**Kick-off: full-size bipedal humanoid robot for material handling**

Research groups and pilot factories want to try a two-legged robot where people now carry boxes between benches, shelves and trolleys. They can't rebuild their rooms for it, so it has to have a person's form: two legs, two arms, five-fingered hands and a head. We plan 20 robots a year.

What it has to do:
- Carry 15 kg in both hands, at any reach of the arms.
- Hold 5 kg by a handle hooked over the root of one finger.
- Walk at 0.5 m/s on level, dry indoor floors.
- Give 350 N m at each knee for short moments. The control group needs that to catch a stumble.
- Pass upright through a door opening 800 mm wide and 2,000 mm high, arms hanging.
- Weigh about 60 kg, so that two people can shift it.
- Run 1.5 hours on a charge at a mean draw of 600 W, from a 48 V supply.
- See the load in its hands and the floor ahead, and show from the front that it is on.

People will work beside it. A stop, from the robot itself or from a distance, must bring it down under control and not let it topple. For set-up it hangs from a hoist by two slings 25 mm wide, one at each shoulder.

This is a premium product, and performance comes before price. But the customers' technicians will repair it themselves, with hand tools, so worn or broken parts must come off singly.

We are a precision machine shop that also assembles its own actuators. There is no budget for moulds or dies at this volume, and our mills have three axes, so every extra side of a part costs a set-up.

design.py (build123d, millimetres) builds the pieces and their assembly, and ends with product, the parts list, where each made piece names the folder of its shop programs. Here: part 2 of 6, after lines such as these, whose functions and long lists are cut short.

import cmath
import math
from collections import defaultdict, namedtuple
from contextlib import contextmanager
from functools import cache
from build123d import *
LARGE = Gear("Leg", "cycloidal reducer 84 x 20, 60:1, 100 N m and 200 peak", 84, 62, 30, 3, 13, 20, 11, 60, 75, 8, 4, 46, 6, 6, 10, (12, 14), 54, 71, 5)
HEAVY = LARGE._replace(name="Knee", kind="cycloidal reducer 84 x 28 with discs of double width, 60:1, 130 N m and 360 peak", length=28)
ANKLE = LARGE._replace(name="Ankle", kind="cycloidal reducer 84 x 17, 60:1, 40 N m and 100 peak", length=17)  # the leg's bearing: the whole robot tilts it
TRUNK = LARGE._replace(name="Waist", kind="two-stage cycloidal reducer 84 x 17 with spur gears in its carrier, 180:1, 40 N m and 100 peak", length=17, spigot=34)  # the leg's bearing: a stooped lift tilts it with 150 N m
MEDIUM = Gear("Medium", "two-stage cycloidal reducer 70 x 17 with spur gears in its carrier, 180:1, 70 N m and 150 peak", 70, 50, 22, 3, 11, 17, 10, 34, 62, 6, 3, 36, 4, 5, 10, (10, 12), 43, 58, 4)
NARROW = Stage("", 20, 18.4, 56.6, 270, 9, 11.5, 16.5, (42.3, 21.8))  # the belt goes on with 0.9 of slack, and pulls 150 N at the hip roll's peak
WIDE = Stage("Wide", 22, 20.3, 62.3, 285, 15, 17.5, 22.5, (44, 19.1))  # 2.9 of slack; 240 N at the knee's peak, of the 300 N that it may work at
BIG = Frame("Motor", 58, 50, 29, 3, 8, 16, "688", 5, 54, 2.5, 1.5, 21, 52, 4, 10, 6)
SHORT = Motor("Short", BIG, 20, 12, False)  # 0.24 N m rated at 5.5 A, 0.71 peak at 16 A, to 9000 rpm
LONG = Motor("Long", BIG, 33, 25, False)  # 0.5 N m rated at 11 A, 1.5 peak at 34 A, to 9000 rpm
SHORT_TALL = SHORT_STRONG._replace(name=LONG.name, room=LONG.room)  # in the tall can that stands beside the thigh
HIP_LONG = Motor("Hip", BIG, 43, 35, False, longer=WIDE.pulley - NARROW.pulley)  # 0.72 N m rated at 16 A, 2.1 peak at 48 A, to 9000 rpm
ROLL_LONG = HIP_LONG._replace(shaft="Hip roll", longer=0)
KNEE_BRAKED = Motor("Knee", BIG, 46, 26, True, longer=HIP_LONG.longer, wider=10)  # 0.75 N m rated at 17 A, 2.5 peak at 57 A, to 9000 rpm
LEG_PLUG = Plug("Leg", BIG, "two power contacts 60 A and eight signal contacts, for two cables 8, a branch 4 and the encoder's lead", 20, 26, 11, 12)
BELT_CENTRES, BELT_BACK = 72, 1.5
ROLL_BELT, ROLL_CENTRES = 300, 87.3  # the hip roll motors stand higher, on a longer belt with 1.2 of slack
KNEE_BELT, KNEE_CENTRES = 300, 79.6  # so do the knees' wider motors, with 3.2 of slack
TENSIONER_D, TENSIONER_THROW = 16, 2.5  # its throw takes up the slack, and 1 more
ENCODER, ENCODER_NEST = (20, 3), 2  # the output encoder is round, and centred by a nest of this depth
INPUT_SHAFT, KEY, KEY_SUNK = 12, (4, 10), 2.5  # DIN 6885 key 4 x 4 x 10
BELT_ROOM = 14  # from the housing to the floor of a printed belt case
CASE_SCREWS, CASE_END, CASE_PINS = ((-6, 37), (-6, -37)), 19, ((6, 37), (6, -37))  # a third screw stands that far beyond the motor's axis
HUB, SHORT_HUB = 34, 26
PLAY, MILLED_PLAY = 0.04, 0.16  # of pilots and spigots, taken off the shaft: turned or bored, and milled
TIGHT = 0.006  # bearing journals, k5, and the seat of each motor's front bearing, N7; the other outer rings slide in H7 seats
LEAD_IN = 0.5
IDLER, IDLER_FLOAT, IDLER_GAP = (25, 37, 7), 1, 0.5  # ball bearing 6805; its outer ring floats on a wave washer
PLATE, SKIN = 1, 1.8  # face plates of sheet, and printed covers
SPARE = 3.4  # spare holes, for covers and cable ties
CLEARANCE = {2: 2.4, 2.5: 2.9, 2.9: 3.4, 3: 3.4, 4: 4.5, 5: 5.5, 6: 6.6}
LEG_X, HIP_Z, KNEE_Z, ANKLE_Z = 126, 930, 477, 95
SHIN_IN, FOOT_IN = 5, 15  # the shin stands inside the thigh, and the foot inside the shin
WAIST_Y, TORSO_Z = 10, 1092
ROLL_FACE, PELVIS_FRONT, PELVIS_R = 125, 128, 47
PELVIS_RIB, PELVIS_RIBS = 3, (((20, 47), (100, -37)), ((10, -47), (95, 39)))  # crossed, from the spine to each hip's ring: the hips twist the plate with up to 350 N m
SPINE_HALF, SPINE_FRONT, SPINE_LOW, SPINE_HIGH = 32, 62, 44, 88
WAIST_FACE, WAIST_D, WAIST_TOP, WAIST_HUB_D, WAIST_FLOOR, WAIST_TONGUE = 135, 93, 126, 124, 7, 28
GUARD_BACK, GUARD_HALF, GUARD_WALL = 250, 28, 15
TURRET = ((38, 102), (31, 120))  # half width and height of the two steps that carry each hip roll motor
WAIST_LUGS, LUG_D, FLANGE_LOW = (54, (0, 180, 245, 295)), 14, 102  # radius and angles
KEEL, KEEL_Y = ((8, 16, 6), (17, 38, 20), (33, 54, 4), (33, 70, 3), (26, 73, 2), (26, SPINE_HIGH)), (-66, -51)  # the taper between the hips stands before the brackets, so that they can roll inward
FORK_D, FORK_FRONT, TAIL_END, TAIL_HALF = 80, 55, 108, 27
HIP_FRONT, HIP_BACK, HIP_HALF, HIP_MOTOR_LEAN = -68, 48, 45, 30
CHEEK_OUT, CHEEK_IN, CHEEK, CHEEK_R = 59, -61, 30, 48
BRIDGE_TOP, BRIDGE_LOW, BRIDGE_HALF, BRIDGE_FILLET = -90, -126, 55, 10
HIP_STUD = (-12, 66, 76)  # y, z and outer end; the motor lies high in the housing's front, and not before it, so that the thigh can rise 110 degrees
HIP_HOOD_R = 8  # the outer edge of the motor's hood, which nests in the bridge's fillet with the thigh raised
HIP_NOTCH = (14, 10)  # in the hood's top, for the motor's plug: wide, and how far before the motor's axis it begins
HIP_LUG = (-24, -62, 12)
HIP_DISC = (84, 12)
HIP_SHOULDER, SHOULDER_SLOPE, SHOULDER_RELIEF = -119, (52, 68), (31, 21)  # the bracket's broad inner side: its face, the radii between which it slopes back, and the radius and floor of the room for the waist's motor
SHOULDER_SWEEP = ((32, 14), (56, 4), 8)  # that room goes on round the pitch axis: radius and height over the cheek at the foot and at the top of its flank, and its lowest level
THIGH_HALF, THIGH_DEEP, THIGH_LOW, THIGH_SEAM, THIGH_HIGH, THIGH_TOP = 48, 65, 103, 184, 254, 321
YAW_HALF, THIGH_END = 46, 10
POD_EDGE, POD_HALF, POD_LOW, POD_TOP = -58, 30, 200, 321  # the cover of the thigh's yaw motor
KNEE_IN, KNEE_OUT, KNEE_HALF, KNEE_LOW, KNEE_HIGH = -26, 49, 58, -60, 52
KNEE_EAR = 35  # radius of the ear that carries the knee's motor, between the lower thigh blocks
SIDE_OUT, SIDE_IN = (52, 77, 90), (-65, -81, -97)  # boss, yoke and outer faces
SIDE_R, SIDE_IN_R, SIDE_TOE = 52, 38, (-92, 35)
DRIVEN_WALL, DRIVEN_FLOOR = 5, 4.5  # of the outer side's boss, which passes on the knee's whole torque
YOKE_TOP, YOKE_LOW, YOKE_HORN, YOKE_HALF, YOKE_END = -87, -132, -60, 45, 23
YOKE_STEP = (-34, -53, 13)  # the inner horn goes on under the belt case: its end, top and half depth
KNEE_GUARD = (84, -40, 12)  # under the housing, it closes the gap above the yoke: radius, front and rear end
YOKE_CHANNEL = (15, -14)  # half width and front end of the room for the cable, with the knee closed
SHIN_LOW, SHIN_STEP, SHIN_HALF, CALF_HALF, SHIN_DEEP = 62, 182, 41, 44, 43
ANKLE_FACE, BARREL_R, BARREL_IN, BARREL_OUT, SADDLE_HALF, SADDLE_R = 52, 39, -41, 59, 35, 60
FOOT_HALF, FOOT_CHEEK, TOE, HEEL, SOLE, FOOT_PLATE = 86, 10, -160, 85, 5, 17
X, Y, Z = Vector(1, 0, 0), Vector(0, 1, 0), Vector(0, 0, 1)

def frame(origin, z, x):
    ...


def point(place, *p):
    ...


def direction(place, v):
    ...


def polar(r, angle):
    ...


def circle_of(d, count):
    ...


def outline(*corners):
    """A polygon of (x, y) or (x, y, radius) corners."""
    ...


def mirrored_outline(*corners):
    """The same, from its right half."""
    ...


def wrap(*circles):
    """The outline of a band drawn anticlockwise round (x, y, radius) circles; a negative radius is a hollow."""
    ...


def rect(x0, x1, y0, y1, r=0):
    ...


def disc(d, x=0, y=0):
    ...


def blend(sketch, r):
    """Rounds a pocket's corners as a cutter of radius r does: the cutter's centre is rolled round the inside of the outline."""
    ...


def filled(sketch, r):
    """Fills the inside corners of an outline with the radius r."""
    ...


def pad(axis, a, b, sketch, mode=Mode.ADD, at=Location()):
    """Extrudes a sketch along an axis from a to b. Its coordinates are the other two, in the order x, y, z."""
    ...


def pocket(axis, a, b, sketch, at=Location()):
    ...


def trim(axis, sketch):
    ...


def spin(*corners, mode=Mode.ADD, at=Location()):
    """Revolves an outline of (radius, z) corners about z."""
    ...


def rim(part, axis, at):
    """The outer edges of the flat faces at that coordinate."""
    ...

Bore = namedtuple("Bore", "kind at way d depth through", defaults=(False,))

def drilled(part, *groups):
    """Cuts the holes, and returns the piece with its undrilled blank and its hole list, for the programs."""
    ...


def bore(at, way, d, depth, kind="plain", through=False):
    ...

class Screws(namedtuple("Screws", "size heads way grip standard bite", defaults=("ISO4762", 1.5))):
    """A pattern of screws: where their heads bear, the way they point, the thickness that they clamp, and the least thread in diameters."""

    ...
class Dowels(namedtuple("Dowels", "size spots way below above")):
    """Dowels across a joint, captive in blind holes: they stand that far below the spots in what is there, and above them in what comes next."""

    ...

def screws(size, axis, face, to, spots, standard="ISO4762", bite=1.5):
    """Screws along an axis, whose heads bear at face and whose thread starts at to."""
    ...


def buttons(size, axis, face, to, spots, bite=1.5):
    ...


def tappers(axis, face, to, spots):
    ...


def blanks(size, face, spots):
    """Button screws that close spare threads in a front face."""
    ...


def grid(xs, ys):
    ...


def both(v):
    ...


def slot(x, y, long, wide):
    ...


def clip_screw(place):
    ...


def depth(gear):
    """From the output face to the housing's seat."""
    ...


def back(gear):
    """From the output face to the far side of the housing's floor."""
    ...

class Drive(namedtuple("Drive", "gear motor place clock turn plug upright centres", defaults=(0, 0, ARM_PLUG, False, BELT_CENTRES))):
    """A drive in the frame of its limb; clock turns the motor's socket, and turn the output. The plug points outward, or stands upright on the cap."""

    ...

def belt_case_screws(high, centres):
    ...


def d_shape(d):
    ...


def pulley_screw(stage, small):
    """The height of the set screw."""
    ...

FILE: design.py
@cache
def make_pulley(stage, small):
    """The small one has the flanges."""  # pulleys and belt are drawn to the tips of their teeth
    r, wide, bore_d = (stage.small if small else stage.large) / 2, stage.pulley, BIG.shaft + PLAY if small else INPUT_SHAFT
    with BuildPart() as part:
        spin((0, 0), (r + 2, 0), (r + 2, 1), (r, 1), (r, wide - 1), (r + 2, wide - 1), (r + 2, wide), (0, wide)) if small else pad("z", 0, wide, disc(2 * r))
        pocket("z", 0, wide, d_shape(bore_d))
        if not small:
            pocket("z", 0, wide - 4, disc(2 * r - 7) - disc(bore_d + 8))
            pocket("z", 0, wide, rect(KEY_SUNK - bore_d / 2 - KEY[0] - 0.3, 0, -KEY[0] / 2, KEY[0] / 2))
        pocket("x", 0, 2 * r, disc(3, 0, pulley_screw(stage, small)))
    return part.part


def belt_line(large, small, centres):
    return wrap((0, 0, large), (centres, 0, small))


@cache
def make_belt(stage, centres=BELT_CENTRES):
    large, small, roller = stage.large / 2, stage.small / 2, TENSIONER_D / 2
    side = lambda out: wrap((0, 0, large + out), (centres, 0, small + out), (*stage.tensioner, out - BELT_BACK - roller))
    with BuildPart() as part:
        pad("z", -stage.width / 2, stage.width / 2, side(BELT_BACK) - side(0))
    return part.part


@cache
def make_tensioner_stud(stage):
    """Turned by its hexagon, then clamped by its screw."""
    with BuildPart() as part:
        pad("z", -stage.pulley, 0, disc(10))
        pad("z", -stage.pulley - 2, -stage.pulley, outline(*circle_of(13.9, 6)))
        pocket("z", -stage.pulley - 2, 0, disc(CLEARANCE[3], TENSIONER_THROW))
    return part.part


def tensioner_room(more=0, stage=NARROW):
    """On both sides, for the left and the right limb."""
    return [disc(TENSIONER_D + 2 * (TENSIONER_THROW + 0.5 + more), stage.tensioner[0] + TENSIONER_THROW, y) for y in both(stage.tensioner[1])]


@cache
def make_belt_case(centres=BELT_CENTRES):
    """z = 0 on the housing. The output encoder lies in a nest in the dome."""
    deep, dome = BELT_ROOM + 2, NARROW.encoder + ENCODER[1]
    with BuildPart() as part:
        pad("z", -deep, 0, belt_line(34, 24, centres) + tensioner_room(2))
        fillet(rim(part, "z", -deep), 1.2)
        pad("z", -dome - 2, -deep, wrap((0, 0, 16), (36, 0, 19)))
        fillet(rim(part, "z", -dome - 2), 2)
        for room in tensioner_room(-4):
            pad("z", -dome, -deep, room)
        for x, y in CASE_SCREWS + CASE_PINS:
            pad("z", -deep, 0, disc(9, x, y))
        pocket("z", -BELT_ROOM, 0, belt_line(31.5, 14, centres) + tensioner_room())
        for room in tensioner_room(-6):
            pocket("z", 2 - dome, 0, room)
        pocket("z", ENCODER_NEST - dome, 0, wrap((0, 0, 13), (36, 0, 16)))
        pocket("z", -dome, 0, disc(ENCODER[0] + 0.1) + (wrap((0, 0, 13), (36, 0, 16)) & rect(ENCODER[0] / 2 + 3, BELT_CENTRES, -20, 20)))
        (x, y), far = CASE_PINS  # one dowel stands in a hole, the other in a slot that points at it
        pocket("z", -6, 0, Pos(*far) * Rot(0, 0, math.degrees(math.atan2(far[1] - y, far[0] - x))) * slot(0, 0, 4.1, 3.1))
        return drilled(part, belt_case_screws(deep, centres).clear(), bore((x, y, 0), -Z, 3.1, 6))


def hub_profile(g, length):
    r, spigot, room = (g.ring - PLAY) / 2, (g.pilot - PLAY) / 2, (g.out_circle - CLEARANCE[g.out_screw]) / 2 - 1.7
    return [(g.pilot / 2 - 2, -2), (spigot - 0.4, -2), (spigot, -1.6), (spigot, 0), (r, 0), (r, length - LEAD_IN), (r - LEAD_IN, length), (room, length), (room, 2), (g.pilot / 2 - 2, 2)]


def hub(g, length):
    with BuildPart() as part:
        spin(*hub_profile(g, length))
        drive = Drive(g, None, Location())
        light = [bore((*polar(g.out_circle / 2, a), length), -Z, 7, length, through=True) for a in (60, 120, 240, 300) if g.d == LARGE.d]
        return drilled(part, drive.out_screws(length).clear(), drive.out_dowels().sockets(), drive.out_dowels(length).seats(), *light)


@cache
def make_leg_hub():
    return hub(LARGE, HUB)


@cache
def make_knee_hub():
    """Also the hip pitch's."""
    return hub(HEAVY, SHORT_HUB)


def journal_profile():
    """For the idler bearing's inner ring, on a shoulder 2 high; the step below it runs close to the outer ring, and keeps grit out."""
    r, step = (IDLER[0] + TIGHT) / 2, IDLER[1] / 2 - 1
    return [(0, 2 + IDLER[2]), (r - LEAD_IN, 2 + IDLER[2]), (r, 2 + IDLER[2] - LEAD_IN), (r, 2), (r + 1.8, 2), (r + 1.8, 2 - IDLER_GAP), (step, 2 - IDLER_GAP), (step, 0)]


def idler_boss(place):
    spin(*journal_profile(), (0, 0), at=place)


def idler_seat(place):
    """The cheek's side of it, with room for the wave washer."""
    return bore(point(place, 0, 0, 2), direction(place, Z), IDLER[1], IDLER[2] + IDLER_FLOAT, "seat")


# ================================================================ Pelvis: origin between the hips
HIP_ROLL = Drive(LARGE, ROLL_LONG, frame((0, ROLL_FACE, 0), -Y, Z), plug=LEG_PLUG, upright=True, centres=ROLL_CENTRES)
WAIST = Drive(TRUNK, SHORT, frame((0, WAIST_Y, WAIST_FACE), Z, Y), 15)
TONGUE_TOP = SPINE_HIGH + WAIST_TONGUE
ROLL_SEAT, PELVIS_BACK = ROLL_FACE + depth(LARGE), ROLL_FACE + back(LARGE)
SPINE_SCREWS = screws(6, "y", PELVIS_FRONT + 16, PELVIS_FRONT, grid(both(21), (SPINE_LOW + 11, SPINE_HIGH - 10)))
WAIST_SCREWS = screws(6, "z", SPINE_HIGH + 16, SPINE_HIGH, grid(both(21), (SPINE_FRONT + 11, PELVIS_FRONT - 25)))
GUARD_X = 50
GUARD_SCREWS = screws(3, "y", PELVIS_BACK + 4, PELVIS_BACK, grid(both(40), both(17)), bite=1.3)
IMU_SCREWS = screws(3, "z", TONGUE_TOP + 8, TONGUE_TOP, grid(both(9), (88,)))
WAIST_RIM = screws(4, "z", TORSO_Z - HIP_Z + 3.5, TORSO_Z - HIP_Z, [(x, y + WAIST_Y) for x, y in circle_of(WAIST_HUB_D - 8, 8)])
GLAND_Z = 151
LUG_SPOTS = [(x, y + WAIST_Y) for x, y in (polar(WAIST_LUGS[0], a) for a in WAIST_LUGS[1])]
LUG_BLANKS = Screws(4, [Vector(x, y, TONGUE_TOP) for x, y in LUG_SPOTS[:2]], -Z, 0)
KEEL_SCREWS = tappers("z", TONGUE_TOP - 3, FLANGE_LOW, LUG_SPOTS[2:])


@cache
def make_pelvis_plate():
    with BuildPart() as part:
        body = wrap((-LEG_X, 0, PELVIS_R), (LEG_X, 0, PELVIS_R)) + rect(-SPINE_HALF, SPINE_HALF, 0, SPINE_HIGH, 6)
        pad("y", PELVIS_FRONT, PELVIS_BACK, filled(body + [rect(x - TURRET[1][0], x + TURRET[1][0], 0, PELVIS_R + 9) for x in both(LEG_X)], 8.5))
        (wide, step), (narrow, top) = TURRET
        turrets = [Pos(x, 0) * mirrored_outline((wide, 0), (wide, step, 2), (narrow, step + 1, 4.5), (narrow, top, 5)) for x in both(LEG_X)]
        pad("y", ROLL_SEAT, PELVIS_BACK, filled(body + turrets, 4.2))
        for side in both(1):
            x = side * LEG_X
            motor = rect(x - 60, x + 60, PELVIS_R, 130) + rect(*sorted((x - side * (BIG.d / 2 + 2), x + side * 60)), 36, 130, 8.5)
            pocket("y", PELVIS_FRONT, ROLL_SEAT, disc(LARGE.d + 3, x) + motor)
            pocket("y", ROLL_SEAT, PELVIS_BACK - 3, blend(rect(x - 35, x + 35, 54, 99) - disc(BIG.d + 5, x, ROLL_CENTRES), 4.2))
            room = rect(*sorted((side * 2, x)), 3.5 - PELVIS_R, PELVIS_R - 5) - disc(2 * PELVIS_R, x) - rect(x - 35, x + 35, 25, 60)
            ribs = [wrap(*((side * u, v, PELVIS_RIB / 2) for u, v in ends)) for ends in PELVIS_RIBS]
            pocket("y", PELVIS_FRONT, PELVIS_BACK - 3, blend(room - ribs, 6.5))
        pocket("y", PELVIS_FRONT, PELVIS_BACK - 3, rect(-12, 12, PELVIS_R, SPINE_HIGH - 4, 8.5))
        rolls = [HIP_ROLL.moved(Pos(x, 0, 0)) for x in both(LEG_X)]
        guards = GUARD_SCREWS.moved(Pos(LEG_X, 0, 0))
        return drilled(part, *(d.seats() + d.case_holes() for d in rolls), SPINE_SCREWS.clear(PELVIS_BACK - PELVIS_FRONT - 16), guards.tapped(), across(guards).tapped())


@cache
def make_pelvis_spine():
    with BuildPart() as part:
        pad("z", SPINE_LOW, SPINE_HIGH, rect(-SPINE_HALF, SPINE_HALF, SPINE_FRONT, PELVIS_FRONT, 4))
        pocket("z", SPINE_LOW, SPINE_HIGH, rect(-14, 14, SPINE_FRONT + 5, PELVIS_FRONT - 5, 7))
        pocket("z", SPINE_LOW, SPINE_LOW + 24, rect(4 - SPINE_HALF, SPINE_HALF - 4, SPINE_FRONT + 4, PELVIS_FRONT - 20, 7))
        return drilled(part, SPINE_SCREWS.tapped(), WAIST_SCREWS.tapped())


@cache
def make_waist_housing():
    with BuildPart() as part:
        seat, body = WAIST_FACE - depth(TRUNK), disc(WAIST_D, 0, WAIST_Y)
        tongue = rect(-SPINE_HALF, SPINE_HALF, WAIST_Y, PELVIS_FRONT - 14, 6)  # it bears the upper body and its load
        lugs = [wrap((x, y, LUG_D / 2), (0.6 * x, 0.6 * y + 0.4 * WAIST_Y, LUG_D / 2 + 3)) for x, y in LUG_SPOTS]
        pad("z", SPINE_HIGH, FLANGE_LOW, filled(body + tongue, 20))
        pad("z", FLANGE_LOW, TONGUE_TOP, filled(filled(body + tongue, 20) + lugs, 4.5))
        pad("z", TONGUE_TOP, WAIST_TOP, disc(WAIST_D - 3, 0, WAIST_Y))
        pocket("z", seat, WAIST_TOP, disc(TRUNK.d + 2, 0, WAIST_Y))
        pocket("z", SPINE_HIGH, seat - TRUNK.floor, disc(WAIST_D - 7, 0, WAIST_Y))
        pocket("z", SPINE_HIGH, TONGUE_TOP - 8, rect(-14, 14, SPINE_FRONT + 5, PELVIS_FRONT - 19, 7))
        return drilled(part, WAIST.seats(), WAIST_SCREWS.clear(TONGUE_TOP - WAIST_SCREWS.heads[0].Z), IMU_SCREWS.tapped(8), LUG_BLANKS.tapped(), KEEL_SCREWS.clear(3))


@cache
def make_waist_keel():
    """The tapered guard before the waist's motor. It hangs under the two front lugs, and is hollow from behind."""
    (front, rear), half, reach = KEEL_Y, KEEL[-1][0], LUG_SPOTS[2][1] + 4
    with BuildPart() as part:
        pad("y", front, rear, mirrored_outline(*KEEL))
        trim("z", disc(120, 0, front + 60))
        pocket("y", front + 7, rear, mirrored_outline((6, 21, 3), (15, 40), (23, 50), (23, SPINE_HIGH - 3, 3)))
        pad("z", SPINE_HIGH, FLANGE_LOW, (disc(120, 0, front + 60) & rect(-half - 2, half + 2, front, reach, 2)) - disc(WAIST_D + 1, 0, WAIST_Y))
        return drilled(part, KEEL_SCREWS.tapped())

def waist_hub_profile():
    r, low, top = WAIST_HUB_D / 2, WAIST_FACE - 2, TORSO_Z - HIP_Z
    return [(TRUNK.pilot / 2, WAIST_FACE), (TRUNK.ring / 2, WAIST_FACE), (TRUNK.ring / 2, low + LEAD_IN), (TRUNK.ring / 2 + LEAD_IN, low), (r - 4, low), (r, low + 4), (r, top), (r - 8, top), (r - 8, WAIST_FACE + WAIST_FLOOR), (TRUNK.pilot / 2, WAIST_FACE + WAIST_FLOOR)]


@cache
def make_waist_hub():
    """Its origin is on the waist's axis."""
    with BuildPart() as part:
        spin(*waist_hub_profile())
        here = Pos(0, -WAIST_Y, 0)
        glands = [bore((x, 0, GLAND_Z), (-x / abs(x), 0, 0), 16, 8, "tapped", True) for x in both(WAIST_HUB_D / 2)]
        return drilled(part, WAIST.out_screws(WAIST_FLOOR).moved(here).clear(), WAIST.out_dowels().moved(here).sockets(), WAIST_RIM.moved(here).tapped(), *glands)


@cache
def make_gland():
    with BuildPart() as part:
        spin((5.2, -8), (8, -8), (8, 5), (9.5, 5), (9.5, 13), (7, 18), (4, 18), (4, 9), (5.2, 8))
        pad("z", 0, 3.5, outline(*circle_of(21.9, 6)) - disc(12))
    return part.part


@cache
def make_hip_guard():
    """A thick bumper round the hip roll belt case, hollow from below; origin on the roll axis."""
    inside, flange = GUARD_X - 4, PELVIS_BACK + 4
    band = lambda a, b, front: rect(-inside - b, inside + b, front, GUARD_BACK - GUARD_WALL + b, 4 + b / 2) - rect(-inside - a, inside + a, PELVIS_FRONT - 20, GUARD_BACK - GUARD_WALL + a, 12 + a)
    with BuildPart() as part:
        pad("z", -GUARD_HALF, GUARD_HALF, band(0, GUARD_WALL, PELVIS_FRONT) & rect(-90, 90, PELVIS_BACK, GUARD_BACK))
        pocket("z", -GUARD_HALF, GUARD_HALF - SKIN, band(1.5, GUARD_WALL - 2.2, PELVIS_FRONT) & rect(-90, 90, flange, GUARD_BACK))
        pad("y", PELVIS_BACK, flange, rect(-GUARD_X, GUARD_X, -GUARD_HALF, GUARD_HALF) - rect(-36, 36, -40, 40) - [disc(11, x, z) for x, z in grid(both(37), both(6))])
        for x in both(inside + GUARD_WALL):  # the recess in each side
            pocket("x", x, x - math.copysign(1, x), rect(PELVIS_BACK, PELVIS_BACK + 26, -11, 11))
        return drilled(part, GUARD_SCREWS.clear(GUARD_BACK - PELVIS_BACK))


# ================================================================ Hip: origin at the hip's centre, x outward
HIP_MOTOR = polar(BELT_CENTRES, 90 + HIP_MOTOR_LEAN)
HIP_FACE = CHEEK_OUT + 2 - SHORT_HUB
HIP_PITCH = Drive(HEAVY, HIP_LONG, frame((HIP_FACE, 0, 0), X, (0, *HIP_MOTOR)), 40, 90 - HIP_MOTOR_LEAN, LEG_PLUG)
HIP_SEAT, HIP_FLOOR = HIP_FACE - depth(HEAVY), HIP_FACE - back(HEAVY)
WIDE_ROOM = WIDE.encoder + ENCODER[1] - ENCODER_NEST  # from the housing to the floor of a milled belt case
HIP_CASE = HIP_FLOOR - WIDE_ROOM - 2.5
FORK_SCREWS = [screws(6, "z", way * (TAIL_HALF + 6), way * (TAIL_HALF - PLAY / 2), [(0, FORK_FRONT + 12), (0, TAIL_END - 15)], bite=1.2) for way in both(1)]  # the rear one goes in past the roll motor's cap
FORK_DOWELS = [Dowels(6, [(x, (FORK_FRONT + TAIL_END) // 2, way * TAIL_HALF) for x in both(9)], Z * way, 8, 10) for way in both(1)]  # they take the hip's torques, so that the screws only clamp
FORK_OUT_SCREWS = HIP_ROLL.out_screws(ROLL_FACE - TAIL_END - 10)._replace(bite=2)
HIP_CASE_SCREWS = screws(5, "x", HIP_CASE, HIP_FLOOR, [(-50, -37), (-60, 8), (39, 36), (39, -36)], bite=1.2)
HIP_CASE_DOWELS = Dowels(4, [(HIP_FLOOR, -52, -25), (HIP_FLOOR, 42, 26)], -X, 5, 5)
HIP_PLATE_X = (HIP_FLOOR - 20, CHEEK_OUT - 1.5)
HIP_PLATE_SCREWS = [buttons(size, "y", HIP_FRONT - SKIN, HIP_FRONT, grid((x,), zs)) for x in (HIP_PLATE_X[0] + 10, CHEEK_OUT - 16) for size, zs in ((4, (-20, 28)), (3, (37,)))]
LUG_LOW = HIP_LUG[1] - HIP_LUG[2] + 1
LUG_SCREW = Screws(4, [Vector(HIP_CASE + 7, HIP_LUG[0], LUG_LOW)], Z, 0)
BRIDGE_SPOTS = grid(both(45), (BRIDGE_TOP - 10, BRIDGE_LOW + 10))
CHEEK_SCREWS = [screws(6, "x", face + way * 11, face, BRIDGE_SPOTS) for face, way in ((CHEEK_OUT, 1), (CHEEK_IN, -1))]
CHEEK_DOWELS = Dowels(6, [(CHEEK_OUT, y, (BRIDGE_TOP + BRIDGE_LOW) / 2) for y in both(45)], X, 6, 6)
HIP_OUT_SCREWS = HIP_PITCH.out_screws(SHORT_HUB + 7)
DISC_SCREW = buttons(5, "x", CHEEK_OUT + CHEEK + HIP_DISC[1] - 3, CHEEK_OUT + CHEEK, [(0, 0)])
CAP_SCREWS = screws(3, "x", CHEEK_IN - CHEEK - 3, CHEEK_IN - CHEEK, grid(both(8), (0,)))
HIP_BLANKS = [blanks(4, -BRIDGE_HALF, [(x, (BRIDGE_TOP + BRIDGE_LOW) / 2)]) for x in (CHEEK_OUT + 12, CHEEK_IN - 12, 0)]
HIP_CLIP = frame((-2, 30, HIP_HALF), Z, Y)
HIP_IDLER = frame((CHEEK_IN + 2, 0, 0), -X, Z)


@cache
def make_hip_fork():
    with BuildPart() as part:
        pad("y", FORK_FRONT, ROLL_FACE + 2, disc(FORK_D) & rect(-34, 34, 1 - FORK_D / 2, FORK_D / 2 - 1))
        pocket("y", FORK_FRONT, TAIL_END, rect(-FORK_D, FORK_D, -TAIL_HALF, TAIL_HALF))
        pocket("y", TAIL_END, ROLL_FACE + 2, disc(30))
        prong = FORK_D / 2 - 1 - TAIL_HALF
        pins = [bore(Vector(p) + d.way * prong, -d.way, d.size, prong + 1, "reamed", True) for d in FORK_DOWELS for p in d.spots]
        return drilled(part, HIP_ROLL.pilot(), FORK_OUT_SCREWS.clear(10), *(s.clear(6) for s in FORK_SCREWS), *pins)


def hip_ear():
    return filled(hip_outline() + wrap((0, 0, 38), (*HIP_MOTOR, 30)) + rect(HIP_FRONT, HIP_MOTOR[0], 0, HIP_MOTOR[1] - 4), 8.5)


def hip_outline():
    return rect(HIP_FRONT, HIP_BACK, -HIP_HALF, HIP_HALF, 6)


@cache
def make_hip_housing():
    toward = Rot(0, 0, 90 + HIP_MOTOR_LEAN)
    with BuildPart() as part:
        pad("x", HIP_FLOOR, CHEEK_OUT - 2, hip_outline())
        pad("x", HIP_FLOOR, HIP_SEAT, hip_ear())
        pad("x", HIP_FLOOR, -HIP_FLOOR, filled(hip_outline() + rect(0, TAIL_END, PLAY / 2 - TAIL_HALF, TAIL_HALF - PLAY / 2, 1), 6.5))
        pocket("x", HIP_SEAT, CHEEK_OUT, disc(LARGE.d + 2) + disc(BIG.d + 2, *HIP_MOTOR) + toward * rect(0, BELT_CENTRES, -15, 15))
        pocket("x", HIP_FLOOR, -HIP_FLOOR, rect(HIP_BACK, TAIL_END - 3, 9 - TAIL_HALF, TAIL_HALF - 9, 7))
        pocket("x", -HIP_FLOOR, CHEEK_OUT, rect(0, 60, -60, 60) - disc(2 * HIP_HALF + 1))
        pocket("y", HIP_FRONT, -20, blend(rect(HIP_SEAT + 3, CHEEK_OUT - 5, 3 - HIP_HALF, 24) - rect(CHEEK_OUT - 21, 60, -25, -15, 4), 6.5))
        pins = [bore(p, -d.way, d.size, 10, "reamed", True) for d in FORK_DOWELS for p in d.spots]
        return drilled(part, HIP_PITCH.seats(), HIP_CASE_SCREWS.tapped(), HIP_CASE_DOWELS.seats(), *(s.tapped() for s in HIP_PLATE_SCREWS[2:]), clip_screw(HIP_CLIP).tapped(),
                       *(s.tapped(9) for s in FORK_SCREWS), *pins)


@cache
def make_hip_belt_case():
    with BuildPart() as part:
        pad("x", HIP_CASE, HIP_FLOOR, hip_ear())
        pad("x", CHEEK_IN + 2, HIP_CASE, disc(76) - disc(71))
        pad("x", CHEEK_IN + 2, HIP_CASE, disc(IDLER[1] - 2))
        pad("x", HIP_CASE, HIP_CASE + 14, filled(hip_outline() + wrap((HIP_LUG[0], -HIP_HALF, 16), HIP_LUG), 8.5) & rect(-100, 100, LUG_LOW, 100))
        idler_boss(HIP_IDLER)
        room = rect(HIP_FRONT + 3, HIP_BACK - 3, 3 - HIP_HALF, HIP_HALF - 3, 6) + wrap((0, 0, 35), (*HIP_MOTOR, 27))
        bosses = [rect(-70, -43, -50, -14, 5), rect(-70, -54, 2, 48, 5), rect(33, 50, 30, 50, 5), rect(37.5, 55, 21, 50, 4), rect(33, 50, -50, -30, 5)]
        pocket("x", HIP_FLOOR - WIDE_ROOM, HIP_FLOOR, blend(room - bosses, 5.2))
        return drilled(part, HIP_PITCH.encoder_nest(), HIP_CASE_SCREWS.clear(), HIP_CASE_DOWELS.sockets(), *(s.tapped() for s in HIP_PLATE_SCREWS[:2]), LUG_SCREW.tapped())


def face_plate(x0, x1, z0, z1, patterns, r=4, slots=()):
    """A flat cover, drawn as it stands on its limb's front, about its middle plane."""
    with BuildPart() as part:
        pad("y", -PLATE / 2, PLATE / 2, rect(x0, x1, z0, z1, r))
        for hole in [disc(CLEARANCE[s.size], p.X, p.Z) for s in patterns for p in s.heads] + list(slots):
            pocket("y", -PLATE / 2, PLATE / 2, hole)
    return part.part


@cache
def make_hip_plate():
    """The housing's face: it curls under, rolls back over the motor, and closes the motor's outer end, where the corner stud stands."""
    (y, z), (near, far), r, low = HIP_MOTOR, HIP_PLATE_X, HIP_MOTOR[0] - HIP_FRONT, -HIP_HALF - 0.3
    side = lambda more: outline((HIP_FRONT - more, low - more, 6 + more), (0, low - more), (0, z + r + more), (HIP_FRONT - more, z + r + more, r + more))
    below = lambda more: rect(-99, 9, -99, HIP_HALF + 0.5 + more)
    over_motor = lambda part, x: [e for e in rim(part, "x", x) if e.center().Y < -1 and e.center().Z > HIP_HALF + 1]
    with BuildPart() as room:
        pad("x", near, far - SKIN, side(0) - below(0))
        fillet(over_motor(room, far - SKIN), HIP_HOOD_R - SKIN)
    with BuildPart() as outside:
        pad("x", near, far, side(SKIN) - below(0))
        fillet(over_motor(outside, far), HIP_HOOD_R)
        pad("x", near, far, below(SKIN))
    with BuildPart() as part:
        pad("x", near, far, side(SKIN))
        fillet([e for x in (near, far) for e in rim(part, "x", x) if e.center().Y < -1], 1.2)
        add(outside.part, mode=Mode.INTERSECT)
        add(room.part, mode=Mode.SUBTRACT)
        pocket("x", near, far, side(0) & below(0))
        eaves = z + r + SKIN - HIP_HOOD_R
        pocket("x", near, far, rect(HIP_FRONT + 10, 9, -99, 0) + outline((y + 4, 120), (y + 4, eaves), (0, z + 10), (9, z + 10), (9, 120)))
        pocket("x", far - HIP_NOTCH[0], far, rect(y - HIP_NOTCH[1], 9, eaves, 120))
        stud = frame((far, *HIP_STUD[:2]), X, Y)
        long = HIP_STUD[2] - far
        spin((0, 0), (7, 0), (7, 4), (4, 6), (4, long - 11), (6.5, long - 9), (6.5, long, 3), (0, long), at=stud)
        for p in (p for s in HIP_PLATE_SCREWS[1::2] for p in s.heads):  # for cable ties
            pocket("y", HIP_FRONT - 3, HIP_FRONT + 2, Pos(p.X, z - 8) * Rot(0, 0, 90) * slot(0, 0, 10, 3))
        return drilled(part, *(s.clear() for s in HIP_PLATE_SCREWS))


def spare_holes(at, way, wall, d=SPARE):
    """Through a wall at the front, and its twin at the back."""
    return [Bore("plain", Vector(at[0], y * at[1], at[2]), Vector(way[0], y * way[1], way[2]).normalized(), d, wall + 0.5, True) for y in both(1)]


def cheek_outline():
    foot = BRIDGE_HALF - 8
    return wrap((0, 0, CHEEK_R), (-CHEEK_R - 59, -42, -60), (-foot, BRIDGE_TOP - 2, 8), (-foot, BRIDGE_LOW + 8, 8), (foot, BRIDGE_LOW + 8, 8), (foot, BRIDGE_TOP - 2, 8), (CHEEK_R + 59, -42, -60))


def cheek_pockets(face, way, island):
    """The cheek is a shell, open toward the hip, with a pad on the axis."""
    room = wrap((0, 0, CHEEK_R - 3), (-CHEEK_R - 59, -42, -63), (-43, -82, 7), (43, -82, 7), (CHEEK_R + 59, -42, -63)) + rect(-37, 37, BRIDGE_LOW + 3, -70, 7)
    pocket("x", face, face + way * (CHEEK - 2.5), room - disc(island))


@cache
def make_hip_outer_cheek():
    with BuildPart() as part:
        outer = CHEEK_OUT + CHEEK
        pad("x", CHEEK_OUT, outer, cheek_outline())
        fillet(rim(part, "x", outer), 3)
        cheek_pockets(CHEEK_OUT, 1, LARGE.ring + 6)
        pocket("x", CHEEK_OUT + 9, outer, disc(LARGE.ring) - disc(12))
        return drilled(part, HIP_PITCH.pilot(SHORT_HUB), HIP_OUT_SCREWS.clear(), CHEEK_SCREWS[0].clear(CHEEK - 11), CHEEK_DOWELS.sockets(), DISC_SCREW.tapped(), *(flipped(HIP_BLANKS[0], y).tapped() for y in both(1)))


@cache
def make_hip_inner_cheek():
    with BuildPart() as part:
        outer = CHEEK_IN - CHEEK
        pad("x", outer, CHEEK_IN, cheek_outline())
        cheek_pockets(CHEEK_IN, -1, IDLER[1] + 6)
        pocket("x", outer, CHEEK_IN - 11, blend(disc(IDLER[1]) - rect(-30, 30, -3, 3), 4.2))
        rounds = [(x, *polar(CHEEK_R, 180 - angle)) for x, angle in ((outer + 8, 18), (outer + 17, 0))]
        spare = [spare_holes(p, (0, -p[1], -p[2]), 3) for p in rounds] + [spare_holes((outer + 8, 1 - CHEEK_R, -42), (0, 1, 0), 3)]
        return drilled(part, idler_seat(HIP_IDLER), CHEEK_SCREWS[1].clear(CHEEK - 11), CAP_SCREWS.tapped(), *(flipped(HIP_BLANKS[1], y).tapped() for y in both(1)), *spare)


@cache
def make_hip_disc():
    r, high = HIP_DISC[0] / 2, HIP_DISC[1]
    with BuildPart() as part:
        spin((CLEARANCE[5] / 2, 0), (8, 0), (8, high - 2.5), (r - 3, high - 2.5, 2), (r - 3, 0), (r, 0), (r, high, 4), (5.5, high), (5.5, high - 3), (CLEARANCE[5] / 2, high - 3))
    return part.part


def hip_cap_sweep(axis, more):
    """What the waist's motor passes through as a leg that is rolled in swings."""
    (core, foot), (edge, top), low = SHOULDER_SWEEP
    with BuildPart() as part:
        spin((core - more, foot - more, 2 + more), (edge, top - 1.4 * more), (edge, 40), (core - more, 40), at=axis)
        trim("x", rect(-2 * edge, 2 * edge, low - more, 2 * edge))
    return part.part


@cache
def make_hip_cap():
    """The broad inner shoulder of the bracket, flush with its cheek."""  # its relief lets the leg roll in by 15 degrees near standing, and by 10 with the thigh from -25 to 50
    face, (knee, foot), (r, floor) = CHEEK_IN - CHEEK, SHOULDER_SLOPE, SHOULDER_RELIEF
    long, axis = face - HIP_SHOULDER, frame((face, 0, 0), -X, Z)
    body = lambda less: spin((0, 0), (foot - 1.4 * less, 0), (foot - 1.4 * less, 1.5 - less / 2), (knee - less, 11 - less / 2, 6), (knee - less, long - less, 12 - less), (0, long - less), mode=Mode.INTERSECT, at=axis)
    relief = lambda more: disc(2 * (r + more), -LEG_X - 1, WAIST_Y)
    swept, swept_wall = (hip_cap_sweep(axis, more) for more in (0, SKIN))
    with BuildPart() as room:
        pad("x", HIP_SHOULDER, face, wrap((0, 0, CHEEK_R - 2), (-CHEEK_R - 59, -42, -62), (-43, -82, 7), (43, -82, 7), (CHEEK_R + 59, -42, -62)))
        body(2)
        pocket("z", floor - SKIN, 60, relief(SKIN))
        add(swept_wall, mode=Mode.SUBTRACT)
        pocket("x", HIP_SHOULDER, face, slot(0, 0, 26, 10))
    with BuildPart() as part:
        pad("x", HIP_SHOULDER, face, cheek_outline())
        body(0)
        pad("x", HIP_SHOULDER - 2, HIP_SHOULDER + 1, disc(2 * floor - 2))
        pocket("z", floor, 60, relief(0))
        add(swept, mode=Mode.SUBTRACT)
        add(room.part, mode=Mode.SUBTRACT)
        return drilled(part, CAP_SCREWS.clear(40))


@cache
def make_hip_bridge():  # the U of the hip is three pieces, so that the drive can go in
    with BuildPart() as part:
        pad("y", -BRIDGE_HALF, BRIDGE_HALF, rect(CHEEK_IN, CHEEK_OUT, BRIDGE_LOW, BRIDGE_TOP + BRIDGE_FILLET - 4) - rect(CHEEK_IN + 0.5, CHEEK_OUT - 0.5, BRIDGE_TOP, 0, BRIDGE_FILLET))
        here = Pos(0, 0, KNEE_Z - HIP_Z)
        room = rect(CHEEK_IN + 3, CHEEK_OUT - 3, -39, 39, 7) + rect(CHEEK_IN + 16, CHEEK_OUT - 16, 3 - BRIDGE_HALF, BRIDGE_HALF - 3, 7)
        ribs = [rect(CHEEK_IN, CHEEK_OUT, -2, 2), rect(-4, 4, -BRIDGE_HALF, BRIDGE_HALF)]  # they tie the thigh's boss to the walls
        pocket("z", BRIDGE_LOW, BRIDGE_TOP - 3, blend(room - disc(LARGE.ring + 6) - ribs, 6.5))
        pocket("z", BRIDGE_LOW + YAW_SUNK + 7, BRIDGE_TOP, disc(LARGE.ring))
        return drilled(part, THIGH_YAW.moved(here).pilot(HUB, YAW_SUNK), YAW_OUT_SCREWS.moved(here).clear(), *(s.tapped() for s in CHEEK_SCREWS), CHEEK_DOWELS.seats(), *(flipped(HIP_BLANKS[2], y).tapped() for y in both(1)))


# ================================================================ Thigh and knee: origin at the knee's centre, x outward
THIGH_YAW = Drive(LARGE, SHORT_TALL, frame((0, 0, THIGH_HIGH + back(LARGE)), Z, -X), 90, plug=LEG_PLUG)
YAW_SUNK = KNEE_Z + THIGH_HIGH + back(LARGE) + HUB - HIP_Z - BRIDGE_LOW
YAW_OUT_SCREWS = THIGH_YAW.out_screws(HUB + 7)
KNEE = Drive(HEAVY, KNEE_BRAKED, frame((KNEE_IN + back(HEAVY), 0, 0), X, Z), plug=LEG_PLUG, centres=KNEE_CENTRES)
KNEE_SEAT = KNEE_IN + LARGE.floor
POD_END = -BELT_CENTRES - POD_HALF
THIGH_POD_SCREW = buttons(3, "x", POD_END - SKIN, POD_END, [(0, THIGH_HIGH + 4.5)], 1.3)
TURNS = (Location(), Rot(0, 0, 180))  # front and back
BLOCK_SCREWS = screws(5, "y", 5.5 - THIGH_DEEP, -YAW_HALF, grid(both(36), (THIGH_HIGH + 10, THIGH_TOP - 9)), bite=1.2)
BLOCK_BOLTS = screws(6, "z", THIGH_HIGH + 12, THIGH_HIGH, grid(both(21), (-56,)), bite=1.3)
FRAME_DEEP = THIGH_DEEP - PLATE
THIGH_PLATE_SCREWS = [buttons(4, "y", -THIGH_DEEP, -FRAME_DEEP, grid(both(40), zs)) for zs in ((THIGH_LOW + 11, THIGH_SEAM - 6), (THIGH_SEAM + 6, THIGH_HIGH - 13))]
LOWER_Y, KNEE_WAY, KNEE_BUSH = 47, 33.5, (10, 8.6)  # the leg's cable passes down through the rear block
KNEE_BOLTS = screws(5, "z", THIGH_LOW + THIGH_END, KNEE_HIGH, grid((-4, 22), both(LOWER_Y)), bite=1.3)
KNEE_PLATE_SCREWS = buttons(4, "y", -KNEE_HALF - PLATE, -KNEE_HALF, grid((KNEE_IN + 5, KNEE_OUT - 5.5), (KNEE_LOW + 6, KNEE_HIGH - 11)))
KNEE_CASE, KNEE_HORN = KNEE_IN - WIDE_ROOM - 2.5, 133  # the belt case ends in a horn beside the thigh
KNEE_CASE_SCREWS = screws(4, "x", KNEE_CASE, KNEE_IN, grid(both(32), (-24,)) + grid(both(34), (24,)))
KNEE_CASE_DOWELS = Dowels(4, [(KNEE_IN, y, 0) for y in both(43)], -X, 5, 5)
KNEE_GUARD_SCREWS = screws(3, "z", KNEE_LOW - 3, KNEE_LOW, grid((KNEE_IN + 16, KNEE_OUT - 16), (-12,)))
KNEE_IDLER = frame((SIDE_IN[0] + 2, 0, 0), -X, Z)
YOKE_SPOTS = [(y, z) for z, half in ((YOKE_HORN - 12, 11), (YOKE_LOW + 24, 18)) for y in both(half)]
YOKE_SCREWS = [screws(6, "x", faces[1] + way * 4, faces[1], YOKE_SPOTS, bite=1.3) for faces, way in ((SIDE_OUT, 1), (SIDE_IN, -1))]
YOKE_DOWELS = Dowels(6, [(SIDE_OUT[1], y, SIDE_TOE[0]) for y in both(24)], X, 8, 6)
YOKE_BLANKS = [blanks(4, 2 - YOKE_HALF, grid((SIDE_IN[1] + 17, SIDE_OUT[1] - 17), (YOKE_TOP - 13,))), blanks(3, -YOKE_HALF, grid((-SHIN_IN - 32, 32 - SHIN_IN), (YOKE_LOW + 13,)) + [(-SHIN_IN, YOKE_TOP - 13)])]
YOKE_WAY, KNEE_SLOT = (-SHIN_IN, 8, YOKE_LOW + 26), (-22, 32)  # the cable leaves the knee by a slot (middle, span) and enters the shin through the yoke
KNEE_OUT_SCREWS = KNEE.out_screws(SHORT_HUB + 7)
SIDE_LID_SCREWS = [buttons(3, "x", faces[2] + way * PLATE, faces[2], [(0, r - 6), (0, -60), (0, SIDE_TOE[0] - SIDE_TOE[1] + 6)]) for faces, way, r in ((SIDE_OUT, 1, SIDE_R), (SIDE_IN, -1, SIDE_IN_R))]
SHIN_BOLTS = screws(6, "z", YOKE_LOW + 8, YOKE_LOW, grid((-SHIN_IN - 22, 22 - SHIN_IN), both(20)), bite=1.3)


@cache
def make_yaw_housing():
    with BuildPart() as part:
        seat = THIGH_HIGH + LARGE.floor
        pad("z", THIGH_HIGH, THIGH_TOP, rect(1 - THIGH_HALF, THIGH_HALF - 1, -YAW_HALF, YAW_HALF, 2))
        pad("z", THIGH_HIGH, seat, filled(rect(1 - THIGH_HALF, 0, -YAW_HALF, YAW_HALF, 2) + rect(POD_END, 0, -POD_HALF, POD_HALF, 24), 8.5))
        pocket("z", seat, THIGH_TOP, disc(LARGE.d + 2) + rect(-BELT_CENTRES, 0, -18, 18))
        pocket("y", -YAW_HALF, YAW_HALF, rect(-44, 44, seat + 6, THIGH_TOP - 15, 8.5))
        return drilled(part, THIGH_YAW.seats(True), THIGH_YAW.case_holes(), THIGH_POD_SCREW.tapped(), *(BLOCK_SCREWS.moved(t).tapped() for t in TURNS))


@cache
def make_upper_thigh_block():
    with BuildPart() as part:
        pad("z", THIGH_HIGH, THIGH_TOP, outline((-THIGH_HALF, -THIGH_DEEP, 5), (THIGH_HALF, -THIGH_DEEP, 5), (THIGH_HALF, -YAW_HALF), (-THIGH_HALF, -YAW_HALF)))
        fillet(rim(part, "z", THIGH_TOP), 2)
        pocket("y", -YAW_HALF, 2.5 - THIGH_DEEP, rect(-13.5, 13.5, THIGH_HIGH + 3, THIGH_TOP - 3, 4.5))
        for x in both(36):
            pocket("y", -YAW_HALF, 2.5 - THIGH_DEEP, rect(x - 8, x + 8, THIGH_HIGH + 17, THIGH_TOP - 16, 4.5))
        spare = [bore((x * THIGH_HALF, -YAW_HALF - 8, z), (-x, 0, 0), SPARE, 4.5, through=True) for x, z in grid(both(1), (THIGH_HIGH + 22, THIGH_TOP - 21))]
        return drilled(part, BLOCK_SCREWS.clear(5.5), BLOCK_BOLTS.clear(THIGH_TOP - THIGH_HIGH - BLOCK_BOLTS.grip), *spare)


@cache
def make_thigh_pod():
    """One smooth cover over the yaw motor and its belt; it slides on from the inner side."""
    with BuildPart() as room:
        pad("z", POD_LOW + SKIN, POD_TOP - SKIN, rect(POD_END, 0, -POD_HALF - 0.4, POD_HALF + 0.4, 23.5))
        fillet(rim(room, "z", POD_LOW + SKIN), 7 - SKIN)
        fillet(rim(room, "z", POD_TOP - SKIN), 3)
    with BuildPart() as part:
        pad("z", POD_LOW, POD_TOP, rect(POD_END - SKIN, SKIN, -POD_HALF - 0.4 - SKIN, POD_HALF + 0.4 + SKIN, 23.5 + SKIN))
        fillet(rim(part, "z", POD_LOW), 7)
        fillet(rim(part, "z", POD_TOP), 3 + SKIN)
        add(room.part, mode=Mode.SUBTRACT)
        trim("z", rect(-120, POD_EDGE, -60, 60))
        pocket("y", 16, 40, rect(-BELT_CENTRES - LEG_PLUG.wide / 2 - 1, 0, POD_TOP - 20, POD_TOP + 9, 2))  # for the plug
        return drilled(part, THIGH_POD_SCREW.clear())


@cache
def make_thigh_frame():
    with BuildPart() as part:
        pad("y", -FRAME_DEEP, FRAME_DEEP, rect(-THIGH_HALF, THIGH_HALF, THIGH_LOW, THIGH_HIGH, 1))
        inside = THIGH_HALF - 2.5
        windows = rect(-inside, inside, THIGH_LOW + THIGH_END, THIGH_SEAM - 2, 18) + rect(-inside, inside, THIGH_SEAM + 2, THIGH_HIGH - THIGH_END, 18)
        pocket("y", -FRAME_DEEP, FRAME_DEEP, blend(windows - [disc(7, p.X, p.Z) for s in THIGH_PLATE_SCREWS for p in s.heads], 8.5))
        pocket("z", THIGH_SEAM - 25, THIGH_HIGH, rect(-inside, inside, -45, 45, 10.5))
        pocket("x", -THIGH_HALF, -30, rect(-38, 38, THIGH_SEAM + 13, THIGH_HIGH + 20, 9))
        pocket("z", THIGH_LOW, THIGH_LOW + 30, rect(-inside, inside, -36, 36, 9))
        pocket("x", inside - 5, THIGH_HALF, rect(-1 - LEG_PLUG.wide / 2, 1 + LEG_PLUG.wide / 2, THIGH_LOW - 10, THIGH_LOW + 44, 6.5) + disc(BIG.d + 2, 0, KNEE_CENTRES))  # for the knee motor's plug and cap
        reach = [bore((p.X, p.Y, THIGH_HIGH), -Z, 9, THIGH_HIGH - THIGH_SEAM + 20, through=True) for p in KNEE_BOLTS.heads]
        ways = [bore((KNEE_WAY, y, THIGH_LOW), Z, KNEE_BUSH[0], THIGH_END + 7, through=True) for y in both(LOWER_Y)]
        return drilled(part, KNEE_BOLTS.clear(), *reach, *ways, *(s.moved(t).tapped() for s in THIGH_PLATE_SCREWS for t in TURNS), *(BLOCK_BOLTS.moved(t).tapped(10) for t in TURNS))


@cache
def make_thigh_plate(upper):
    low, high = ((THIGH_LOW, THIGH_SEAM - 0.3), (THIGH_SEAM + 0.3, THIGH_HIGH))[upper]
    return face_plate(-THIGH_HALF, THIGH_HALF, low, high, [THIGH_PLATE_SCREWS[upper]], 2)


@cache
def make_lower_thigh_block():
    """Its origin is in its middle plane, between its two bolts."""
    half = LOWER_Y - KNEE_EAR
    with BuildPart() as part:
        pad("y", -half, half, outline((KNEE_IN, KNEE_HIGH), (THIGH_HALF - 1, KNEE_HIGH), (THIGH_HALF - 1, THIGH_LOW), (1 - THIGH_HALF, THIGH_LOW), (1 - THIGH_HALF, 82), (KNEE_IN, 82, 5)))
        for x, low in (((-23.5, -9.5), KNEE_HIGH), ((1.5, 16.5), KNEE_HIGH), ((27.5, 44.5), KNEE_HIGH), ((-44.5, -26), 84.5)):
            pocket("z", low, THIGH_LOW, rect(*x, 2.5 - half, half - 2.5, 5.5))
        spare = [spare_holes((x, -half, z), (0, 1, 0), 2.5) for x, z in grid((-16.5, 36), (KNEE_HIGH + 9,)) + grid(both(36), (THIGH_LOW - 8,))]
        return drilled(part, KNEE_BOLTS._replace(heads=[Vector(p.X, 0, p.Z) for p in KNEE_BOLTS.heads if p.Y > 0]).clear(), *spare)

@cache
def make_knee_housing():
    with BuildPart() as part:
        pad("x", KNEE_IN, KNEE_OUT, rect(-KNEE_HALF, KNEE_HALF, KNEE_LOW, KNEE_HIGH, 1))
        pad("x", KNEE_IN, KNEE_SEAT, wrap((0, 0, KNEE_EAR), (0, KNEE_CENTRES, KNEE_EAR)))
        pocket("y", -KNEE_HALF, KNEE_HALF, outline((KNEE_SEAT, KNEE_LOW + 4, 9), (KNEE_OUT - 3, KNEE_LOW + 4, 19), (KNEE_OUT - 3, KNEE_HIGH - 9, 19), (KNEE_SEAT, KNEE_HIGH - 9, 9)))
        pocket("x", KNEE_SEAT, KNEE_OUT, disc(LARGE.d + 2) + rect(-23, 23, 0, KNEE_HIGH + 1))
        pocket("x", KNEE_IN, KNEE_SEAT - 3.5, blend(rect(3 - KNEE_HALF, KNEE_HALF - 3, KNEE_LOW + 3, -8) - disc(LARGE.d + 4) - [rect(y - 11, y + 11, KNEE_LOW, KNEE_LOW + 10) for y in both(KNEE_HALF)], 4.2))
        return drilled(part, KNEE.seats(), KNEE_BOLTS.tapped(11), *(bore((KNEE_WAY, y, KNEE_HIGH), -Z, KNEE_BUSH[0], 24, through=True) for y in both(LOWER_Y)), KNEE_CASE_SCREWS.tapped(LARGE.floor),
                       KNEE_CASE_DOWELS.seats(), *(flipped(s, y).tapped() for s in (KNEE_GUARD_SCREWS, KNEE_PLATE_SCREWS) for y in both(1)))  # it serves either leg


@cache
def make_knee_guard():
    """It keeps fingers out from between housing and yoke, and is hollow from above."""
    r, front, rear = KNEE_GUARD
    side = lambda less, top: disc(2 * (r - less)) & outline((front + less, top), (front + less, KNEE_LOW - 7 + less), (front + 12 + less, -r), (rear - less, -r), (rear - less, top))
    with BuildPart() as part:
        pad("x", KNEE_IN, KNEE_OUT - 2, side(0, KNEE_LOW))
        pocket("x", KNEE_IN + SKIN, KNEE_OUT - 2 - SKIN, side(SKIN, 0))
        for p in KNEE_GUARD_SCREWS.heads:
            pad("z", 2 - r, KNEE_LOW, disc(9.5, p.X, p.Y))
        return drilled(part, KNEE_GUARD_SCREWS.clear(r + KNEE_LOW))


def flipped(pattern, y):
    """The pattern itself, or its mirror image at the back."""
    return pattern._replace(heads=[Vector(p.X, y * p.Y, p.Z) for p in pattern.heads], way=Vector(pattern.way.X, y * pattern.way.Y, pattern.way.Z))


@cache
def make_knee_plate(rear):
    return face_plate(KNEE_IN, KNEE_OUT, KNEE_LOW, KNEE_HIGH, [KNEE_PLATE_SCREWS], 3, [Pos(KNEE_WAY, KNEE_SLOT[0]) * Rot(0, 0, 90) * slot(0, 0, KNEE_SLOT[1] + 11, 11)] if rear else [])


@cache
def make_knee_belt_case():
    along, across_at, dowel = WIDE.tensioner[0] + TENSIONER_THROW, WIDE.tensioner[1], KNEE_CASE_DOWELS.spots[1][1]
    body = wrap((-32, -24, 5), (0, 0, 36.5), (32, -24, 5), (dowel, 0, 4.5), (across_at, along, 16), (0, BELT_CENTRES + 8, 18), (-across_at, along, 16), (-dowel, 0, 4.5))
    ridge, horn = wrap((0, 0, 18), (0, BELT_CENTRES - 9, 17)), rect(-15, 15, BELT_CENTRES - 19, KNEE_HORN, 8)
    with BuildPart() as part:
        pad("x", KNEE_CASE, KNEE_IN, body)
        pad("x", SIDE_IN[0] + 2, KNEE_CASE, ridge)
        pad("x", KNEE_CASE - 7, KNEE_CASE, filled(ridge + horn, 8.5))
        pad("x", KNEE_CASE, KNEE_CASE + 2.5, filled(body + horn, 8.5))
        pocket("x", KNEE_CASE - 7, KNEE_CASE, rect(-12.5, 12.5, BELT_CENTRES + 11, KNEE_HORN - 2.5, 5.5))
        pocket("x", SIDE_IN[0] + 2, KNEE_CASE, wrap((0, 34, 15), (0, BELT_CENTRES - 9, 14.5)))
        idler_boss(KNEE_IDLER)
        pocket("x", KNEE_IN - WIDE_ROOM, KNEE_IN, wrap((0, 0, 34), (0, BELT_CENTRES + 8, 15)) + [Rot(0, 0, 90) * room for room in tensioner_room(0, WIDE)])
        return drilled(part, KNEE.encoder_nest(), KNEE_CASE_SCREWS.clear(), KNEE_CASE_DOWELS.sockets())


def side_outline(r):
    return wrap((0, 0, r), (0, SIDE_TOE[0], SIDE_TOE[1]))


def knee_side(faces, r, way, floor, bosses=(), wall=2.5):
    """A round boss on a tall plate, hollowed from outside under its lid."""
    boss, yoke, outer = faces
    toe, toe_r = SIDE_TOE
    pad("x", yoke, outer, side_outline(r))
    pad("x", boss, yoke, disc(2 * r))
    posts = [rect(-4, 4, r - 10, r, 3.5), rect(-4, 4, toe - toe_r, toe - toe_r + 10, 3.5), disc(8, 0, -60), *bosses]
    pocket("x", yoke + way * 4, outer, blend(wrap((0, 0, r - wall), (0, toe, toe_r - 2.5)) - posts, 5.5))
    pocket("x", boss + way * floor, outer, blend(disc(2 * (r - wall)) - posts[0], 5.5))


@cache
def make_knee_outer_side():
    with BuildPart() as part:
        knee_side(SIDE_OUT, SIDE_R, 1, 9, [slot(1.2 * y, z, 21, 11) for _, y, z in YOKE_DOWELS.spots], DRIVEN_WALL)
        pocket("x", SIDE_OUT[0] + DRIVEN_FLOOR, SIDE_OUT[2], blend(disc(2 * (SIDE_R - DRIVEN_WALL)) - disc(LARGE.ring + 6) - rect(-4, 4, 0, SIDE_R), 5.5))
        return drilled(part, KNEE.pilot(SHORT_HUB), KNEE_OUT_SCREWS.clear(), YOKE_SCREWS[0].clear(), YOKE_DOWELS.sockets(), SIDE_LID_SCREWS[0].tapped())


@cache
def make_knee_inner_side():
    with BuildPart() as part:
        knee_side(SIDE_IN, SIDE_IN_R, -1, 10)
        pocket("x", SIDE_IN[0] - 3, SIDE_IN[2], blend(disc(2 * SIDE_IN_R - 5) - disc(IDLER[1] + 6) - rect(-4, 4, -SIDE_IN_R, SIDE_IN_R), 5.5))
        return drilled(part, idler_seat(KNEE_IDLER), YOKE_SCREWS[1].clear(), SIDE_LID_SCREWS[1].tapped())


@cache
def make_knee_lid(inner):
    with BuildPart() as part:
        pad("x", 0, PLATE, side_outline((SIDE_R, SIDE_IN_R)[inner]) - [disc(CLEARANCE[3], p.Y, p.Z) for p in SIDE_LID_SCREWS[inner].heads])
    return part.part


@cache
def make_knee_yoke():
    """A round-fronted bar with a horn at each end, and a flat foot on the shin."""
    left, right, r = SIDE_IN[1], SIDE_OUT[1], (YOKE_HORN - YOKE_LOW) / 2
    side = lambda less: slot(0, YOKE_LOW + r, 2 * (YOKE_HALF - less), 2 * (r - less))
    (end, top, half), foot = YOKE_STEP, [x - SHIN_IN for x in both(CALF_HALF + 1)]
    with BuildPart() as part:
        pad("x", left, right, side(0))
        fillet(rim(part, "x", left) + rim(part, "x", right), 5)
        pad("x", *foot, rect(-YOKE_HALF, YOKE_HALF, YOKE_LOW, YOKE_LOW + r))
        a, b, slope = left + YOKE_END, right - YOKE_END + 3, YOKE_TOP + 8
        pocket("y", -YOKE_HALF, YOKE_HALF, outline((a, 0), (a, slope, 8.5), (a + 8, YOKE_TOP, 8.5), (b - 8, YOKE_TOP, 8.5), (b, slope, 8.5), (b, 0)))
        pad("z", YOKE_TOP - 1, top, outline((a, -half), (end, -half, 4), (end, half, 4), (a, half)))
        channel = rect(-SHIN_IN - YOKE_CHANNEL[0], -SHIN_IN + YOKE_CHANNEL[0], YOKE_CHANNEL[1], 2 * YOKE_HALF, 8.5)
        pocket("z", YOKE_WAY[2], YOKE_HORN, rect(a, b, 20, 2 * YOKE_HALF, 8.5) + channel)  # this step lets the knee close
        pocket("z", YOKE_TOP + 3, top, rect(a + 2.5, end - 2.5, 2.5 - half, half - 2.5, 5.5))
        bosses = [disc(16, p.X, p.Y) for p in SHIN_BOLTS.heads]
        ribs = [rect(p.X - 1.5, p.X + 1.5, -YOKE_HALF, YOKE_HALF) for p in SHIN_BOLTS.heads[::2]]
        room = rect(foot[0] + 2.5, foot[1] - 2.5, 5.5 - YOKE_HALF, YOKE_HALF - 2.5) - bosses - ribs
        pocket("z", YOKE_LOW, YOKE_WAY[2] - 2.5, blend(room, 4.2))
        pocket("z", YOKE_LOW, YOKE_TOP - 2.5, blend((room & rect(left, right, -YOKE_HALF, 17.5)) - rect(-SHIN_IN - YOKE_CHANNEL[0] - 2.5, -SHIN_IN + YOKE_CHANNEL[0] + 2.5, YOKE_CHANNEL[1] - 2.5, YOKE_HALF), 4.2))
        covered = (side_outline(SIDE_IN_R - 1) & side(6) & rect(-33, 33, YOKE_LOW, 0)) - [disc(11, *p) for p in YOKE_SPOTS]  # by the knee's sides
        pocket("x", left, a - 3, blend(covered, 4.2))
        pocket("x", b + 3, right, blend(covered - [slot(1.2 * y, z, 21, 12) for _, y, z in YOKE_DOWELS.spots], 4.2))
        sunk = [bore(Vector(p) - Y * 3, Y, 9, 3) for p in YOKE_BLANKS[0].heads]
        return drilled(part, *(s.tapped() for s in YOKE_SCREWS), YOKE_DOWELS.seats(), SHIN_BOLTS.clear(YOKE_TOP - YOKE_LOW), bore(YOKE_WAY, -Z, 11, 2.5, through=True), *sunk, YOKE_BLANKS[0].tapped(), YOKE_BLANKS[1].tapped(5.5))


# ================================================================ Shin and ankle: origin at the ankle's centre, x outward
SHIN_TOP = KNEE_Z + YOKE_LOW - ANKLE_Z
ANKLE_ROLL = Drive(ANKLE, SHORT, frame((0, ANKLE_FACE, 0), -Y, Z), plug=LEG_PLUG, upright=True)
ANKLE_SEAT, ANKLE_BACK = ANKLE_FACE + depth(ANKLE), ANKLE_FACE + back(ANKLE)
FOOT_INSIDE = FOOT_HALF - FOOT_CHEEK
ANKLE_PITCH = Drive(MEDIUM, LONG, frame((FOOT_INSIDE - FOOT_IN + 2, 0, 0), X, Y), 180, plug=LEG_PLUG, upright=True)
SHIN_ROWS = (SHIN_LOW + 8, SHIN_STEP - 6.5, SHIN_STEP + 6, SHIN_TOP - 12)
SHIN_PLATE_SCREWS = [buttons(4, "y", -SHIN_DEEP - PLATE, -SHIN_DEEP, grid(both(half - 7), zs)) for half, zs in ((SHIN_HALF, SHIN_ROWS[:2]), (CALF_HALF, SHIN_ROWS[2:]))]
ANKLE_BOLTS = [screws(5, "y", face, SHIN_DEEP, grid(both(SHIN_HALF - 6.5), (z,))) for face, z in ((ANKLE_BACK, SHIN_ROWS[0]), (SHIN_DEEP + 5, SHIN_ROWS[1]))]
SADDLE_SCREWS = screws(6, "z", BARREL_R + 7, BARREL_R, grid((-15, 0, 15), (0,)), bite=1.1)
SADDLE_DOWELS = Dowels(5, [(x, 0, BARREL_R) for x in both(7.5)], Z, 5, 5)
SADDLE_OUT_SCREWS = ANKLE_ROLL.out_screws(5.5)
CUP_END = -FOOT_INSIDE - FOOT_IN + 2
CUP_WALL, CUP_SPIGOT, CUP_WAY = 2, 1.5, 13
ANKLE_CUP_SCREWS = screws(3, "x", CUP_END + 3.5, BARREL_IN - CUP_SPIGOT, circle_of(2 * BARREL_R - 9.5, 4))
BARREL_FLUTES = BARREL_R - 3.5, [(a - 25, a + 25) for a in (0, 180, 270)], -back(MEDIUM)
ANKLE_IDLER = frame((CUP_END, 0, 0), -X, Y)
SHIN_PORT_Z, SHIN_WAY_Z = 214, SHIN_STEP - 15
ANKLE_CUP_WAY = frame((BARREL_R, 0, -16), X, Z)
POD_SCREWS = screws(3, "x", -SHIN_HALF - 4, -SHIN_HALF, grid((ANKLE_BACK - 6,), (37, 47)))


@cache
def make_shin_frame():
    with BuildPart() as part:
        low, high = SHIN_HALF - 2.5, CALF_HALF - 2.5
        pad("y", -SHIN_DEEP, SHIN_DEEP, mirrored_outline((SHIN_HALF, SHIN_LOW, 1), (SHIN_HALF, SHIN_STEP - 8, 11), (CALF_HALF, SHIN_STEP - 2, 1), (CALF_HALF, SHIN_TOP, 1)))
        calf = blend(rect(-high, high, SHIN_STEP + 1.5, SHIN_TOP - 9, 20) - [disc(7, p.X, p.Z) for p in SHIN_PLATE_SCREWS[1].heads], 8.5)
        shank = blend(rect(-low, low, SHIN_LOW + 3, SHIN_STEP - 1.5, 16) - [disc(10, p.X, p.Z) for s in ANKLE_BOLTS for p in s.heads], 8.5)
        pocket("y", -SHIN_DEEP, SHIN_DEEP, shank + calf)
        pocket("z", SHIN_LOW, SHIN_LOW + 32, rect(-low, low, 14 - SHIN_DEEP, SHIN_DEEP - 16, 8.5) + rect(-18, 18, 0, SHIN_DEEP))
        pocket("z", SHIN_STEP - 12, SHIN_TOP, rect(-15, 15, -34, 34, 8.5))
        ports = [bore((x, 0, SHIN_PORT_Z), (-x / abs(x), 0, 0), 16, 5, through=True) for x in both(CALF_HALF)]
        top = SHIN_BOLTS.moved(Pos(SHIN_IN, 0, KNEE_Z - ANKLE_Z))
        return drilled(part, top.tapped(11), *ports, *(s.tapped() for s in SHIN_PLATE_SCREWS + ANKLE_BOLTS), flipped(SHIN_PLATE_SCREWS[1], -1).tapped())
